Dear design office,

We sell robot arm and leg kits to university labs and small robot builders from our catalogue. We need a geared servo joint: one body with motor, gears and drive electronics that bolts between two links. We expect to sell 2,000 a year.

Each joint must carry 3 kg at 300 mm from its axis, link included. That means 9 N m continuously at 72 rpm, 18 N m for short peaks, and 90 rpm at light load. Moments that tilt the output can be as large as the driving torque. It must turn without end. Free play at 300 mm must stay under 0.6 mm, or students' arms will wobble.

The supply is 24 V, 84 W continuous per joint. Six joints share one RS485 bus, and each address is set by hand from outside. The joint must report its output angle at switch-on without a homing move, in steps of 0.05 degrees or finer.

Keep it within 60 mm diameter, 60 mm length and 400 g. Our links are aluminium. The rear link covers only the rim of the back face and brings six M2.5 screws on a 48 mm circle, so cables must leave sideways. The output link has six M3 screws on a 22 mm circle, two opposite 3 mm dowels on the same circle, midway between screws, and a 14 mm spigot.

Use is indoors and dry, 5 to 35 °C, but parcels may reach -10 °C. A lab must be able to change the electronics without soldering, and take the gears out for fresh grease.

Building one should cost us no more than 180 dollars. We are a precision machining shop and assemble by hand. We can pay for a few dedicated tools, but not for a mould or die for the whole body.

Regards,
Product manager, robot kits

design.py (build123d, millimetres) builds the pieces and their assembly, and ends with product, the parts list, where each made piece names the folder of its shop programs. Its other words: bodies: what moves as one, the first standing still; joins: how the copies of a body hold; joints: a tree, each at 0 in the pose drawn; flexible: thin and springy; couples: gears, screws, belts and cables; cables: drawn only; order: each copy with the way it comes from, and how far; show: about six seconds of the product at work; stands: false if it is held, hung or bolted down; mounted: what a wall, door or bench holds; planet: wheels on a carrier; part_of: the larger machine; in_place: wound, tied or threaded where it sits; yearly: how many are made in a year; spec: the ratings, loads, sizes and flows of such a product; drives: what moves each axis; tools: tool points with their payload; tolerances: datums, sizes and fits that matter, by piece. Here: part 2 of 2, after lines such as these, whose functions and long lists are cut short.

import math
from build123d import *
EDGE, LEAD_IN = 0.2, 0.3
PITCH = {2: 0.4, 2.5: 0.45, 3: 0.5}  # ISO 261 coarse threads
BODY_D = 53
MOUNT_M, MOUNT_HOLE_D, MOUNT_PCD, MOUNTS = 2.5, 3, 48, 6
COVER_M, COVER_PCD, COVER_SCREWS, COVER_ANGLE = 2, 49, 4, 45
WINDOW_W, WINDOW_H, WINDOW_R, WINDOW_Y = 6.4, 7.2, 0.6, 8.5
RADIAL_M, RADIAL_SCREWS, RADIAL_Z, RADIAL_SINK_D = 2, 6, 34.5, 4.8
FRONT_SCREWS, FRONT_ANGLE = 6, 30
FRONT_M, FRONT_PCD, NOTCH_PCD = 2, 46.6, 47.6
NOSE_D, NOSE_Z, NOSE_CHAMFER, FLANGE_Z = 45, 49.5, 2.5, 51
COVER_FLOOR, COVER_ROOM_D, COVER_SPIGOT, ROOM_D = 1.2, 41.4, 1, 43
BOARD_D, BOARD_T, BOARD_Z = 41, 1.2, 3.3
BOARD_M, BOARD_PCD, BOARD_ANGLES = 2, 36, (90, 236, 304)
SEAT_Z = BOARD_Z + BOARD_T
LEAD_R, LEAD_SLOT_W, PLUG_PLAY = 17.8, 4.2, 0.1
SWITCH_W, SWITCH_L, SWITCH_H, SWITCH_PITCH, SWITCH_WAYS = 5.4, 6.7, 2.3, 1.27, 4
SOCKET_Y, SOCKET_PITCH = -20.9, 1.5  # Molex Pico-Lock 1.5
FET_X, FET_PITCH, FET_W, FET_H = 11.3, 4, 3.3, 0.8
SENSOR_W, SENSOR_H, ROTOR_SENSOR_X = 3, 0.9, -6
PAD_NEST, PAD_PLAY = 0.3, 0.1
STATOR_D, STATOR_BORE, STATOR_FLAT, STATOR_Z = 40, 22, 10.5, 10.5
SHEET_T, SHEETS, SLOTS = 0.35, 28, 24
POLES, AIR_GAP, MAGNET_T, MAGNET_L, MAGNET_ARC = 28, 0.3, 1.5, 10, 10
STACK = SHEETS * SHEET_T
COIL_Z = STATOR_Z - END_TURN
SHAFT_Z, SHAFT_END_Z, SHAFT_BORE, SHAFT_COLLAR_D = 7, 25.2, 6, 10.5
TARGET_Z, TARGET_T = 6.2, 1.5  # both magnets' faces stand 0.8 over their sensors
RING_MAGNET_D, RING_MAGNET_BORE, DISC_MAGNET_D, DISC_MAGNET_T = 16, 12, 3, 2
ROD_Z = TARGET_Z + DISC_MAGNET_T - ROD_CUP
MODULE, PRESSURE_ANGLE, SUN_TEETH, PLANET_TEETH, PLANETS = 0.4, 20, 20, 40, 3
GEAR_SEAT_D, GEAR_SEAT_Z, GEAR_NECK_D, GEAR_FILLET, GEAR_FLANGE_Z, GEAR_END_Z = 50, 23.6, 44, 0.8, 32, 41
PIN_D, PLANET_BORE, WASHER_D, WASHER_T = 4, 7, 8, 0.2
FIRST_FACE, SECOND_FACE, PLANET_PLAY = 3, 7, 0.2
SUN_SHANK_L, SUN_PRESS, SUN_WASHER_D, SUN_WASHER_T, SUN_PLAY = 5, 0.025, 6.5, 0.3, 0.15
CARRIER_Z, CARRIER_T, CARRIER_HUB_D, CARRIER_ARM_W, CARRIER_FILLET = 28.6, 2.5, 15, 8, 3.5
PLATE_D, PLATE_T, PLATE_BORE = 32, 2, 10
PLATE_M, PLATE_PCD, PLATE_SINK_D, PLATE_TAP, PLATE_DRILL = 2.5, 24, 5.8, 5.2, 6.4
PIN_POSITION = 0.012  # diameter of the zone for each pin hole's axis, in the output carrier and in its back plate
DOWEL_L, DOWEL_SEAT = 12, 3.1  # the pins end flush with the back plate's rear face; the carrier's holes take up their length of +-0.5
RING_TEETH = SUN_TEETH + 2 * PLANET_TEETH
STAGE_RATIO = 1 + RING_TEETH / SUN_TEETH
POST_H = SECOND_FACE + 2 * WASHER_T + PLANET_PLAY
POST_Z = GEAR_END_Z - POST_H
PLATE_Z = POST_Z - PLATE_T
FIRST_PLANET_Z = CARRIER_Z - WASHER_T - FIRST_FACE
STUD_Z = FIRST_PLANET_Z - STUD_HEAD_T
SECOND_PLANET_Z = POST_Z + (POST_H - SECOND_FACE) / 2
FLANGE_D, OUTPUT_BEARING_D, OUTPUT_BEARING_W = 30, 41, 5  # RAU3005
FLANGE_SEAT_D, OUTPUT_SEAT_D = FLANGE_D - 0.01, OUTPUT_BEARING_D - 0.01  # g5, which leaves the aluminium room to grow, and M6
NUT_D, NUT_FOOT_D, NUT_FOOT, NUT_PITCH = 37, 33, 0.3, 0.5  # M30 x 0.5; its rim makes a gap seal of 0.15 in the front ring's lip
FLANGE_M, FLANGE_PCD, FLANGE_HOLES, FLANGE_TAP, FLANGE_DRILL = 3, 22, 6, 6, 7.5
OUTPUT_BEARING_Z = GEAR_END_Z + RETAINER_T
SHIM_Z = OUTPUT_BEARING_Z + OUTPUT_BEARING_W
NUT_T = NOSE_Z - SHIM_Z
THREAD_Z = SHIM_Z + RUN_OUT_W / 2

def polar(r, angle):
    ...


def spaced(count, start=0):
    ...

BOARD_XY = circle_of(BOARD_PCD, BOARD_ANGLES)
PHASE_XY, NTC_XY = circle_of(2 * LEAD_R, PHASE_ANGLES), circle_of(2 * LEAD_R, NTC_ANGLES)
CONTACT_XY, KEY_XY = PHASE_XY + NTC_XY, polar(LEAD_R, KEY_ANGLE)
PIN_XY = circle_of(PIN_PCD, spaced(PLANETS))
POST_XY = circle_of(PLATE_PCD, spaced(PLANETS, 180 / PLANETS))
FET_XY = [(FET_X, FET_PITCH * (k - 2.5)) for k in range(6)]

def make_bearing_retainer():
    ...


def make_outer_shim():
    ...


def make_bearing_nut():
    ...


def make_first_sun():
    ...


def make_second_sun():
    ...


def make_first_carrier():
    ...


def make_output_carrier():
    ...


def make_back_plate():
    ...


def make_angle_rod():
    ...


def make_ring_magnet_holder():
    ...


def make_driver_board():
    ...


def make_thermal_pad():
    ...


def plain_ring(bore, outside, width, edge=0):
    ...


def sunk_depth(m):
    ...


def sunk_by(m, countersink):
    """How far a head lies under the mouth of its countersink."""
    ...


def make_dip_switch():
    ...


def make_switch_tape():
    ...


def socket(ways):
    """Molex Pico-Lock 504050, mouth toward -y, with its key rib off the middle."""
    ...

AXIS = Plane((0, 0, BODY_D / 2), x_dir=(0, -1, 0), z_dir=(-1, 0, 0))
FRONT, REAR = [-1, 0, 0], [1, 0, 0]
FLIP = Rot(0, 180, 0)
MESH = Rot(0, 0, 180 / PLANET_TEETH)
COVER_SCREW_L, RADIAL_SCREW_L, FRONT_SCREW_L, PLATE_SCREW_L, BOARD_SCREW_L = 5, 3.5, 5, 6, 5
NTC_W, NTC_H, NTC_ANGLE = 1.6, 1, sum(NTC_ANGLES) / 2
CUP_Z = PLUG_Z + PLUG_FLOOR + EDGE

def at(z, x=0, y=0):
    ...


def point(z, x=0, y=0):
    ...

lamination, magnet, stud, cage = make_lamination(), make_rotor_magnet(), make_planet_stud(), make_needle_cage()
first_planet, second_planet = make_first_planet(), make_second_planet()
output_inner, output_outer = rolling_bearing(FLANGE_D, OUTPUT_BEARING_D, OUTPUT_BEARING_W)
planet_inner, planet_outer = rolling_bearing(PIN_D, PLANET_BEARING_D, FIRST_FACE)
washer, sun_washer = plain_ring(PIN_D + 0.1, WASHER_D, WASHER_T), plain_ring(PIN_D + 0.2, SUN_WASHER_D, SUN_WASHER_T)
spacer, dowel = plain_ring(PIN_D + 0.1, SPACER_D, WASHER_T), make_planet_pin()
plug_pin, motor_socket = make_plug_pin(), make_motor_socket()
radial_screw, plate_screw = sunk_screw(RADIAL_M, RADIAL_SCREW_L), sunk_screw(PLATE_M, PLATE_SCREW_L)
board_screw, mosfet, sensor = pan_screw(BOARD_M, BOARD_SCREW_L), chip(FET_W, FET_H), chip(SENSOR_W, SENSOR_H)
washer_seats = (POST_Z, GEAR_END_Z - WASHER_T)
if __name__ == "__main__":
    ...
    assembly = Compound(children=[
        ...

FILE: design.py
        at(SHAFT_END_Z - SUN_SHANK_L) * make_first_sun(),  # First sun-1
        *[at(STUD_Z, *p) * MESH * first_planet for p in PIN_XY],  # First planet
        *[at(FIRST_PLANET_Z, *p) * planet_inner for p in PIN_XY],  # Planet bearing inner
        *[at(FIRST_PLANET_Z, *p) * planet_outer for p in PIN_XY],  # Planet bearing outer
        *[at(CARRIER_Z - WASHER_T, *p) * spacer for p in PIN_XY],  # Planet spacer
        *[at(STUD_Z, *p) * stud for p in PIN_XY],  # Planet stud
        at(CARRIER_Z) * make_first_carrier(),  # First carrier-1
        at(CARRIER_Z) * make_second_sun(),  # Second sun-1
        *[at(z - SUN_WASHER_T) * sun_washer for z in (CARRIER_Z, GEAR_END_Z)],  # Sun washer
        *[at(SECOND_PLANET_Z, *p) * MESH * second_planet for p in PIN_XY],  # Second planet
        *[at(SECOND_PLANET_Z + EDGE / 2, *p) * cage for p in PIN_XY],  # Needle cage
        *[at(PLATE_Z, *p) * dowel for p in PIN_XY],  # Planet pin
        *[at(z, *p) * washer for z in washer_seats for p in PIN_XY],  # Thrust washer
        at(PLATE_Z) * make_back_plate(),  # Back plate-1
        *[at(PLATE_Z + sunk_by(PLATE_M, PLATE_SINK_D), *p) * FLIP * plate_screw for p in POST_XY],  # Plate screw
        at(POST_Z) * make_output_carrier(),  # Output carrier-1
        at(OUTPUT_BEARING_Z) * output_inner,  # Output bearing inner-1
        at(OUTPUT_BEARING_Z) * output_outer,  # Output bearing outer-1
        at(GEAR_END_Z) * make_bearing_retainer(),  # Bearing retainer-1
        at(SHIM_Z) * make_outer_shim(),  # Outer shim-1
        at(SHIM_Z) * make_bearing_nut(),  # Bearing nut-1
        at(ROD_Z) * make_angle_rod(),  # Angle rod-1
        at(TARGET_Z) * plain_ring(0, DISC_MAGNET_D, DISC_MAGNET_T, 0.15),  # Output magnet-1
        at(TARGET_Z) * make_ring_magnet_holder(),  # Ring magnet holder-1
        at(TARGET_Z) * plain_ring(RING_MAGNET_BORE, RING_MAGNET_D, TARGET_T, EDGE),  # Ring magnet-1
        at(BOARD_Z) * make_driver_board(),  # Driver board-1
        *[at(BOARD_Z, *p) * FLIP * board_screw for p in BOARD_XY],  # Board screw
        at(BOARD_Z, 0, WINDOW_Y) * FLIP * make_dip_switch(),  # DIP switch-1
        at(BOARD_Z - SWITCH_H, 0, WINDOW_Y) * FLIP * make_switch_tape(),  # Switch tape-1
        at(BOARD_Z, 0, SOCKET_Y) * FLIP * socket(6),  # Power socket-1
        at(SEAT_Z, 0, SOCKET_Y) * socket(3),  # Setup socket-1
        *[at(SEAT_Z, *p) * motor_socket for p in CONTACT_XY],  # Motor socket
        *[at(BOARD_Z, *p) * FLIP * mosfet for p in FET_XY],  # MOSFET
        at(SEAT_Z) * sensor,  # Output encoder-1
        at(SEAT_Z, ROTOR_SENSOR_X) * sensor,  # Rotor encoder-1
        at(COVER_FLOOR - PAD_NEST, FET_X) * make_thermal_pad(),  # Thermal pad-1
    ])


def copies(name, count, first=1):
    return [f"{name}-{k}" for k in range(first, first + count)]


def put(names, way=None, travel=20):
    step = {"put": [names] if isinstance(names, str) else names}
    return {**step, "from": way, "travel": travel} if way else step


def made(folder, material, finish, **more):
    return {"folder": folder, "material": material, "finish": finish, **more}


def sunk(m, length, finish):
    thread = {"male": True, "d": m, "pitch": PITCH[m], "from": [0, 0, -sunk_depth(m)], "to": [0, 0, -length]}
    return {"bought": f"ISO7046 M{m}x{length} countersunk screw, cross recess", "finish": finish, "material": "steel", "threads": [thread]}


def nut_thread(male, start, end):
    return [{"male": male, "d": FLANGE_D, "pitch": NUT_PITCH, "from": [0, 0, start], "to": [0, 0, end]}]


def pin_holes(z):
    return [{"at": [*p, z], "size": "H7", "position": PIN_POSITION} for p in PIN_XY]


def hinge(name, on, moves, z, x=0, y=0):
    return {"name": name, "type": "hinge", "on": on, "moves": moves, "at": point(z, x, y), "axis": FRONT}


def bearing(kind, k):
    return [f"{kind} bearing inner-{k}", f"{kind} bearing outer-{k}"]


ANODISED, GEAR_STEEL = "#302e2f anodised", "case-hardening steel 16MnCr5"
ROTOR_BEARING, PLANET_BEARING = "ball bearing MR128ZZ 8x12x3.5, class P5", "ball bearing MR84ZZ 4x8x3"
OUTPUT_BEARING = "crossed roller bearing RAU3005 30x41x5"
DIP = "DIP switch KingTek DSHP04TS, 4 ways, tape sealed, 24 V 25 mA"
THREE, CONTACTS = range(1, PLANETS + 1), len(CONTACT_XY)
CARRIER_HOLES, PLATE_HOLES = pin_holes(POST_H + DOWEL_SEAT / 2), pin_holes(PLATE_T / 2)
COLLAR_FACE = [0, (PLATE_D + FLANGE_D) / 4, OUTPUT_BEARING_Z - POST_Z]
BEARING_SEAT = [0, FLANGE_SEAT_D / 2, OUTPUT_BEARING_Z + OUTPUT_BEARING_W / 2 - POST_Z]
PLATE_FACE = [0, PLATE_PCD / 2, PLATE_T]
STAGES = (("first", "First", "rotor", "first carrier", FIRST_PLANET_Z + FIRST_FACE / 2), ("second", "Second", "first carrier", "output", SECOND_PLANET_Z + SECOND_FACE / 2))

product = {
    "name": "Geared servo joint motor",
    "yearly": 2000,
    "pieces": {
        "Barrel": made("barrel", "aluminium 6061-T6", ANODISED),
        "Rear cover": made("rear_cover", "aluminium 6061-T6", ANODISED),
        "Front ring": made("front_ring", "aluminium 6061-T6", ANODISED),
        "Partition": made("partition", "aluminium 6061-T6", "aluminium"),
        "Bearing retainer": made("bearing_retainer", "stainless steel 304", "stainless steel"),
        "Outer shim": made("outer_shim", "stainless steel 304", "stainless steel"),
        "Bearing nut": made("bearing_nut", "aluminium 6061-T6", ANODISED, threads=nut_thread(False, 0, NUT_T)),
        "Lamination": made("lamination", "electrical steel M270-35A", "steel"),
        "Rotor shaft": made("rotor_shaft", "alloy steel 42CrMo4", "steel"),
        "Rotor disc": made("rotor_disc", "aluminium 7075-T6", "aluminium"),
        "Rotor yoke": made("rotor_yoke", "mild steel S235", "zinc steel"),
        "Ring gear": made("ring_gear", "alloy steel 42CrMo4", "steel"),  # as sold, 30 HRC: its hollow flanks see 390 MPa rated and 550 at peak
        "First sun": made("first_sun", GEAR_STEEL, "steel"),
        "First planet": made("first_planet", GEAR_STEEL, "steel"),
        "Planet stud": made("planet_stud", "cold-heading steel C10C", "steel", set=True),
        "First carrier": made("first_carrier", "alloy steel 42CrMo4", "steel"),
        "Second sun": made("second_sun", GEAR_STEEL, "steel"),
        "Second planet": made("second_planet", GEAR_STEEL, "steel"),
        "Back plate": made("back_plate", "aluminium 7075-T6", "aluminium"),
        "Output carrier": made("output_carrier", "aluminium 7075-T6", "aluminium", threads=nut_thread(True, THREAD_Z - POST_Z, NOSE_Z - POST_Z)),
        "Angle rod": made("angle_rod", "stainless steel 316", "stainless steel"),
        "Ring magnet holder": made("ring_magnet_holder", "mild steel S235", "zinc steel"),
        "Motor plug": made("motor_plug", "PPS-GF40", "black plastic"),
        "Driver board": made("driver_board", "FR4", "green plastic"),
        "Thermal pad": made("thermal_pad", "silicone", "#7fa6c9 plastic"),  # a filled grade, 3 W/m K
        "Stator winding": {"bought": "enamelled copper wire 0.56 mm, class H 180 C, wound in place as a three-phase motor winding, 24 V 3.5 A", "material": "copper", "finish": "copper", "grams": 18},
        "Thermistor": {"bought": "NTC thermistor 10k B3950 with leads", "material": "epoxy", "finish": "black plastic", "grams": 0.01},
        "Rotor magnet": {"bought": "motor arc magnet NdFeB N45SH 10x3.7x1.5", "material": "NdFeB", "finish": "nickel", "grams": 0.41},
        "Output magnet": {"bought": "disc magnet SmCo 3x2, magnetised across its diameter", "material": "SmCo", "finish": "nickel", "grams": 0.12},
        "Ring magnet": {"bought": "ring magnet SmCo 16x12x1.5, 14 poles on its face", "material": "SmCo", "finish": "nickel", "grams": 1.1},
        "Rotor bearing inner": {"bought": ROTOR_BEARING, "material": "steel", "finish": "steel", "grams": 0.35},
        "Rotor bearing outer": {"bought": ROTOR_BEARING, "material": "steel", "finish": "steel", "grams": 0.65},
        "Output bearing inner": {"bought": OUTPUT_BEARING, "material": "steel", "finish": "steel", "grams": 8},
        "Output bearing outer": {"bought": OUTPUT_BEARING, "material": "steel", "finish": "steel", "grams": 13},
        "Needle cage": {"bought": "needle roller bearing cage K4x7x7 TN, in matched needle sorts", "material": "steel", "finish": "steel", "grams": 0.5},
        "Planet bearing inner": {"bought": PLANET_BEARING, "material": "steel", "finish": "steel", "grams": 0.18},
        "Planet bearing outer": {"bought": PLANET_BEARING, "material": "steel", "finish": "steel", "grams": 0.4},
        "Planet spacer": {"bought": "shim washer 4.1x5.5x0.2", "material": "steel", "finish": "steel", "grams": 0.02},
        "Planet pin": {"bought": "ISO8734 4x12 hardened and ground dowel pin", "material": "hardened steel", "finish": "steel", "grams": 1.2},
        "Thrust washer": {"bought": "DIN988 4x8x0.2 hardened shim washer", "material": "spring steel", "finish": "steel", "grams": 0.06},
        "Sun washer": {"bought": "hardened washer 4.2x6.5x0.3, 300 HV", "material": "hardened steel", "finish": "steel", "grams": 0.05},
        "Wave washer": {"bought": "wave spring washer 8.1x10.3x0.1, three waves", "material": "spring steel", "finish": "steel", "grams": 0.03, "flexible": True},
        "Circlip": {"bought": "DIN471 8x0.8 circlip", "material": "spring steel", "finish": "blackened steel", "grams": 0.2, "flexible": True},
        "Cover screw": {"bought": f"ISO4762 M{COVER_M}x{COVER_SCREW_L}", "finish": "blackened steel"},
        "Front screw": {"bought": f"ISO4762 M{FRONT_M}x{FRONT_SCREW_L}"},
        "Board screw": {"bought": f"ISO7045 M{BOARD_M}x{BOARD_SCREW_L}"},
        "Radial screw": sunk(RADIAL_M, RADIAL_SCREW_L, "nickel"),
        "Plate screw": sunk(PLATE_M, PLATE_SCREW_L, "blackened steel"),
        "DIP switch": {"bought": DIP, "material": "PA6", "finish": "black plastic", "grams": 0.15},
        "Switch tape": {"bought": DIP, "material": "polyimide", "finish": "#d9a066 plastic", "grams": 0.01},
        "Power socket": {"bought": "connector Molex Pico-Lock 504050-0691, 6 ways, 3.5 A a contact", "material": "PA6", "finish": "black plastic", "grams": 0.25},
        "Setup socket": {"bought": "connector Molex Pico-Lock 504050-0391, 3 ways", "material": "PA6", "finish": "black plastic", "grams": 0.15},
        "Plug pin": {"bought": "contact pin 1.0 mm with collar and solder cup, gold plated, 8 A", "material": "brass", "finish": "brass", "grams": 0.05},
        "Motor socket": {"bought": "solder-in contact socket for a 1.0 mm pin, gold plated, 8 A", "material": "brass", "finish": "brass", "grams": 0.05},
        "MOSFET": {"bought": "MOSFET CSD18543Q3A 60 V 12 A", "material": "epoxy", "finish": "black plastic", "grams": 0.03},
        "Output encoder": {"bought": "magnetic encoder chip MA730, 14 bits, 3.3 V", "material": "epoxy", "finish": "black plastic", "grams": 0.03},
        "Rotor encoder": {"bought": "magnetic encoder chip MA600, off axis, 16 bits a pole pair, 3.3 V", "material": "epoxy", "finish": "black plastic", "grams": 0.03},
    },
    "bodies": {
        "housing": ["Barrel-1"],
        "output": ["Output carrier-1", "Back plate-1", *copies("Plate screw", PLANETS), *copies("Planet pin", PLANETS), *copies("Thrust washer", 2 * PLANETS),
                   "Output bearing inner-1", "Bearing nut-1", "Angle rod-1", "Sun washer-2", "Output magnet-1"],
        "rotor": ["Rotor shaft-1", "Rotor disc-1", "Rotor yoke-1", *copies("Rotor magnet", POLES), *copies("Rotor bearing inner", 2),
                  "Wave washer-1", "Circlip-1", "First sun-1", "Ring magnet holder-1", "Ring magnet-1"],
        "first carrier": ["First carrier-1", "Second sun-1", "Sun washer-1", *copies("Planet stud", PLANETS), *copies("Planet spacer", PLANETS),
                          *copies("Planet bearing inner", PLANETS)],
        **{f"first planet {k}": [f"First planet-{k}", f"Planet bearing outer-{k}"] for k in THREE},
        **{f"second planet {k}": [f"Second planet-{k}", f"Needle cage-{k}"] for k in THREE},  # cages and washers turn at speeds of their own
    },
    "joins": [
        ["Lamination-1", "Barrel-1", "glue"],
        *[[f"Lamination-{k + 1}", f"Lamination-{k}", "glue"] for k in range(1, SHEETS)],
        ["Stator winding-1", "Lamination-1", "glue"], ["Stator winding-1", f"Lamination-{SHEETS}", "glue"], ["Thermistor-1", "Stator winding-1", "glue"],
        ["Motor plug-1", "Stator winding-1", "glue"], *[["Motor plug-1", pin, "overmould"] for pin in copies("Plug pin", CONTACTS)],
        ["Rotor shaft-1", "Rotor disc-1", "press"], ["Rotor disc-1", "Rotor yoke-1", "press"], ["First sun-1", "Rotor shaft-1", "press"],
        *[[magnet, seat, "glue"] for magnet in copies("Rotor magnet", POLES) for seat in ("Rotor yoke-1", "Rotor disc-1")],
        *[[ring, "Barrel-1", "press"] for ring in copies("Rotor bearing outer", 2)],
        ["Output bearing outer-1", "Front ring-1", "press"], ["Ring gear-1", "Front ring-1", "press"],
        ["Partition-1", "Ring gear-1", "glue"],  # flange sealant, which lets go under a lever
        ["Second sun-1", "First carrier-1", "press"],
        *[[f"Planet stud-{k}", "First carrier-1", "stake"] for k in THREE],
        *[[f"Planet bearing outer-{k}", f"First planet-{k}", "press"] for k in THREE],
        *[[f"Planet pin-{k}", half, "press"] for k in THREE for half in ("Output carrier-1", "Back plate-1")],
        ["Angle rod-1", "Output carrier-1", "press"], ["Output magnet-1", "Angle rod-1", "glue"],
        ["Ring magnet holder-1", "Rotor shaft-1", "glue"], ["Ring magnet-1", "Ring magnet holder-1", "glue"],
        *[[part, "Driver board-1", "solder"] for part in (
            "DIP switch-1", "Power socket-1", "Setup socket-1", "Output encoder-1", "Rotor encoder-1", *copies("MOSFET", 6), *copies("Motor socket", CONTACTS))],
    ],
    # Each planet pin is pressed into both halves of the output carrier. Both patterns are held close, so any plate goes on any carrier.
    "tolerances": {
        "Output carrier": {"datums": [COLLAR_FACE, BEARING_SEAT, CARRIER_HOLES[0]["at"]], "features": CARRIER_HOLES},
        "Back plate": {"datums": [PLATE_FACE, PLATE_HOLES[0]["at"], PLATE_HOLES[1]["at"]], "features": PLATE_HOLES},
        "Second planet": {"features": [{"at": [0, 0, SECOND_FACE / 2], "size": "JS6"}]},
    },
    "joints": [
        hinge("output", "housing", "output", OUTPUT_BEARING_Z + OUTPUT_BEARING_W / 2),
        hinge("rotor", "housing", "rotor", STATOR_Z + STACK / 2),
        hinge("first carrier", "housing", "first carrier", CARRIER_Z + CARRIER_T),
        *[hinge(f"{stage} planet {k}", carrier, f"{stage} planet {k}", z, *p) for stage, _, _, carrier, z in STAGES for k, p in zip(THREE, PIN_XY)],
    ],
    "couples": [
        *[{"follows": f"second planet {k}", "drive": "output", "ratio": -RING_TEETH / PLANET_TEETH, "between": [f"Second planet-{k}", "Ring gear-1"], "planet": True} for k in THREE],
        {"follows": "first carrier", "drive": "output", "ratio": STAGE_RATIO, "between": ["Second sun-1", "Second planet-1"], "planet": True},
        *[{"follows": f"first planet {k}", "drive": "first carrier", "ratio": -RING_TEETH / PLANET_TEETH, "between": [f"First planet-{k}", "Ring gear-1"], "planet": True} for k in THREE],
        {"follows": "rotor", "drive": "first carrier", "ratio": STAGE_RATIO, "between": ["First sun-1", "First planet-1"], "planet": True},
    ],
    # Winding: 0.082 N m/A rms, 0.19 ohm and 0.16 mH a phase. Through gears of 92% that is 2.7 N m/A, and 9.5 N m at 3.5 A rms.
    # On 24 V the flange reaches 95 rpm unloaded and 82 under 9 N m; the driver stops at 90. The rated point, 9 N m at 72 rpm, draws 84 W.
    "drives": [{"joint": "output", "by": ["Stator winding-1", "Rotor magnet-1"], "rated": 9, "peak": 18, "speed": 540, "brake": False}],
    "tools": [{"on": "Output carrier-1", "at": point(FLANGE_Z), "payload_kg": 3}],  # at 300 mm on the next link it asks 8.8 N m
    # Rails: 24 V, 3.5 A rated and 7 A peak, from the host through two plus and two minus contacts of the power socket;
    #   11 V, 25 mA, for the gates, from the gate driver's own pumps; 3.3 V, 0.6 A, from the step-down converter.
    # Motor: six MOSFETs (60 V, 12 A) behind a DRV8323H, through three pins of the motor plug (8 A each; 7 A rms at peak torque).
    #   Thermistor: an ADC input, through the other two.
    # Encoders: both on the board, on SPI. Bus: RS485 on the power socket. Set-up port: a UART on the small socket.
    # There is no brake, fan, fuse or stop button: the host fuses the 24 V, and its emergency stop cuts it.
    # Braking: the host's supply takes the energy back. If it can't and the rail passes 29 V, the controller turns on the three low sides,
    #   and the winding takes it. The surge diode (45 V at most, under the capacitors' 50) is for spikes only.
    "cables": [
        *[{"d": 0.56, "finish": "copper", "through": [["housing", point(COIL_Z, *p), REAR], ["housing", point(CUP_Z, *p), REAR]]} for p in PHASE_XY],
        *[{"d": 0.3, "finish": "white rubber", "through": [["housing", point(COIL_Z - NTC_H / 2, *polar(LEAD_R, NTC_ANGLE))], ["housing", point(CUP_Z, *p), REAR]]}
          for p in NTC_XY],
    ],
    "order": [
        put("Barrel-1"), put(bearing("Rotor", 1), REAR), put(bearing("Rotor", 2), FRONT, 30),
        {"group": "stator", "steps": [
            put("Lamination-1"), *[put(sheet, FRONT, 5) for sheet in copies("Lamination", SHEETS - 1, 2)],
            {"put": ["Stator winding-1"], "in_place": "wound"}, put("Thermistor-1", REAR, 5),
            {"group": "plug", "steps": [put(copies("Plug pin", CONTACTS)), put("Motor plug-1", REAR, 10)]},
            put("@plug", REAR, 10)]},  # the five leads are soldered into the pins' cups on the bench
        put("@stator", FRONT, 40),
        {"group": "rotor", "steps": [
            put("Rotor shaft-1"), put("First sun-1", FRONT), put("Rotor disc-1", REAR, 25), put("Rotor yoke-1", REAR, 25),
            put(copies("Rotor magnet", POLES), REAR)]},
        put("@rotor", FRONT, 40), put("Wave washer-1", REAR), put("Circlip-1", REAR),
        put("Ring magnet holder-1", REAR), put("Ring magnet-1", REAR),
        {"group": "second stage", "steps": [
            # The back plate lies on a flat anvil, which stops the pins and backs them while the carrier is pressed on
            put("Back plate-1"), put(copies("Planet pin", PLANETS), FRONT), put(copies("Thrust washer", PLANETS), FRONT),
            put(copies("Needle cage", PLANETS), FRONT), put(copies("Second planet", PLANETS), FRONT), put(copies("Thrust washer", PLANETS, PLANETS + 1), FRONT),
            put("Output carrier-1", FRONT), put(copies("Plate screw", PLANETS), REAR),
            put("Angle rod-1", REAR), put("Output magnet-1", REAR), put("Sun washer-2", REAR, 40)]},
        {"group": "first stage", "steps": [
            put("First carrier-1"), put("Second sun-1", FRONT),
            *[step for k in THREE for step in (
                {"group": f"planet {k}", "steps": [
                    put(f"First planet-{k}"), put(bearing("Planet", k), FRONT), put(f"Planet stud-{k}", REAR), put(f"Planet spacer-{k}", FRONT)]},
                put(f"@planet {k}", REAR))]]},
        {"group": "reducer", "steps": [
            put("Front ring-1"), put("Outer shim-1", REAR), put(bearing("Output", 1), REAR), put("Bearing retainer-1", REAR),
            put("Ring gear-1", REAR), put(copies("Front screw", FRONT_SCREWS), FRONT),
            put("@second stage", REAR, 40), put("Bearing nut-1", FRONT),
            # Before the partition, teeth, needles and rollers get 1.5 g of a stiff synthetic grease (NLGI 2), which isn't drawn
            put("@first stage", REAR, 40), put("Sun washer-1", REAR, 30), put("Partition-1", REAR, 30)]},
        put("@reducer", FRONT, 40),
        *[put(screw, list(AXIS.x_dir * polar(1, a)[0] + AXIS.y_dir * polar(1, a)[1]), 10) for screw, a in zip(copies("Radial screw", RADIAL_SCREWS), spaced(RADIAL_SCREWS))],
        {"group": "driver", "steps": [
            put("Driver board-1"), put(["Output encoder-1", "Rotor encoder-1", "Setup socket-1", *copies("Motor socket", CONTACTS)], FRONT, 5),
            put(["Power socket-1", *copies("MOSFET", 6)], REAR, 5), put(["DIP switch-1", "Switch tape-1"], REAR, 5)]},
        put("@driver", REAR), put(copies("Board screw", len(BOARD_XY)), REAR),
        put("Thermal pad-1", REAR), put("Rear cover-1", REAR), put(copies("Cover screw", COVER_SCREWS), REAR),
    ],
    "show": [{"move": {"output": 90}, "seconds": 1.2}, {"move": {"output": -90}, "seconds": 1.8}, {"move": {"output": 360}, "seconds": 3, "steady": True}],
    "stands": False, "mounted": ["Barrel-1", "Rear cover-1"], "part_of": "robot arm or leg",
    "spec": {"size": [FLANGE_Z, BODY_D, BODY_D], "grams": 350, "volts": 24, "watts": 84,
             "mates": [["Barrel-1", f"PCD {MOUNT_PCD}"], ["Output carrier-1", f"PCD {FLANGE_PCD}"]],
             "loads": [{"joint": "output", "newton_metres": 18}]},
}
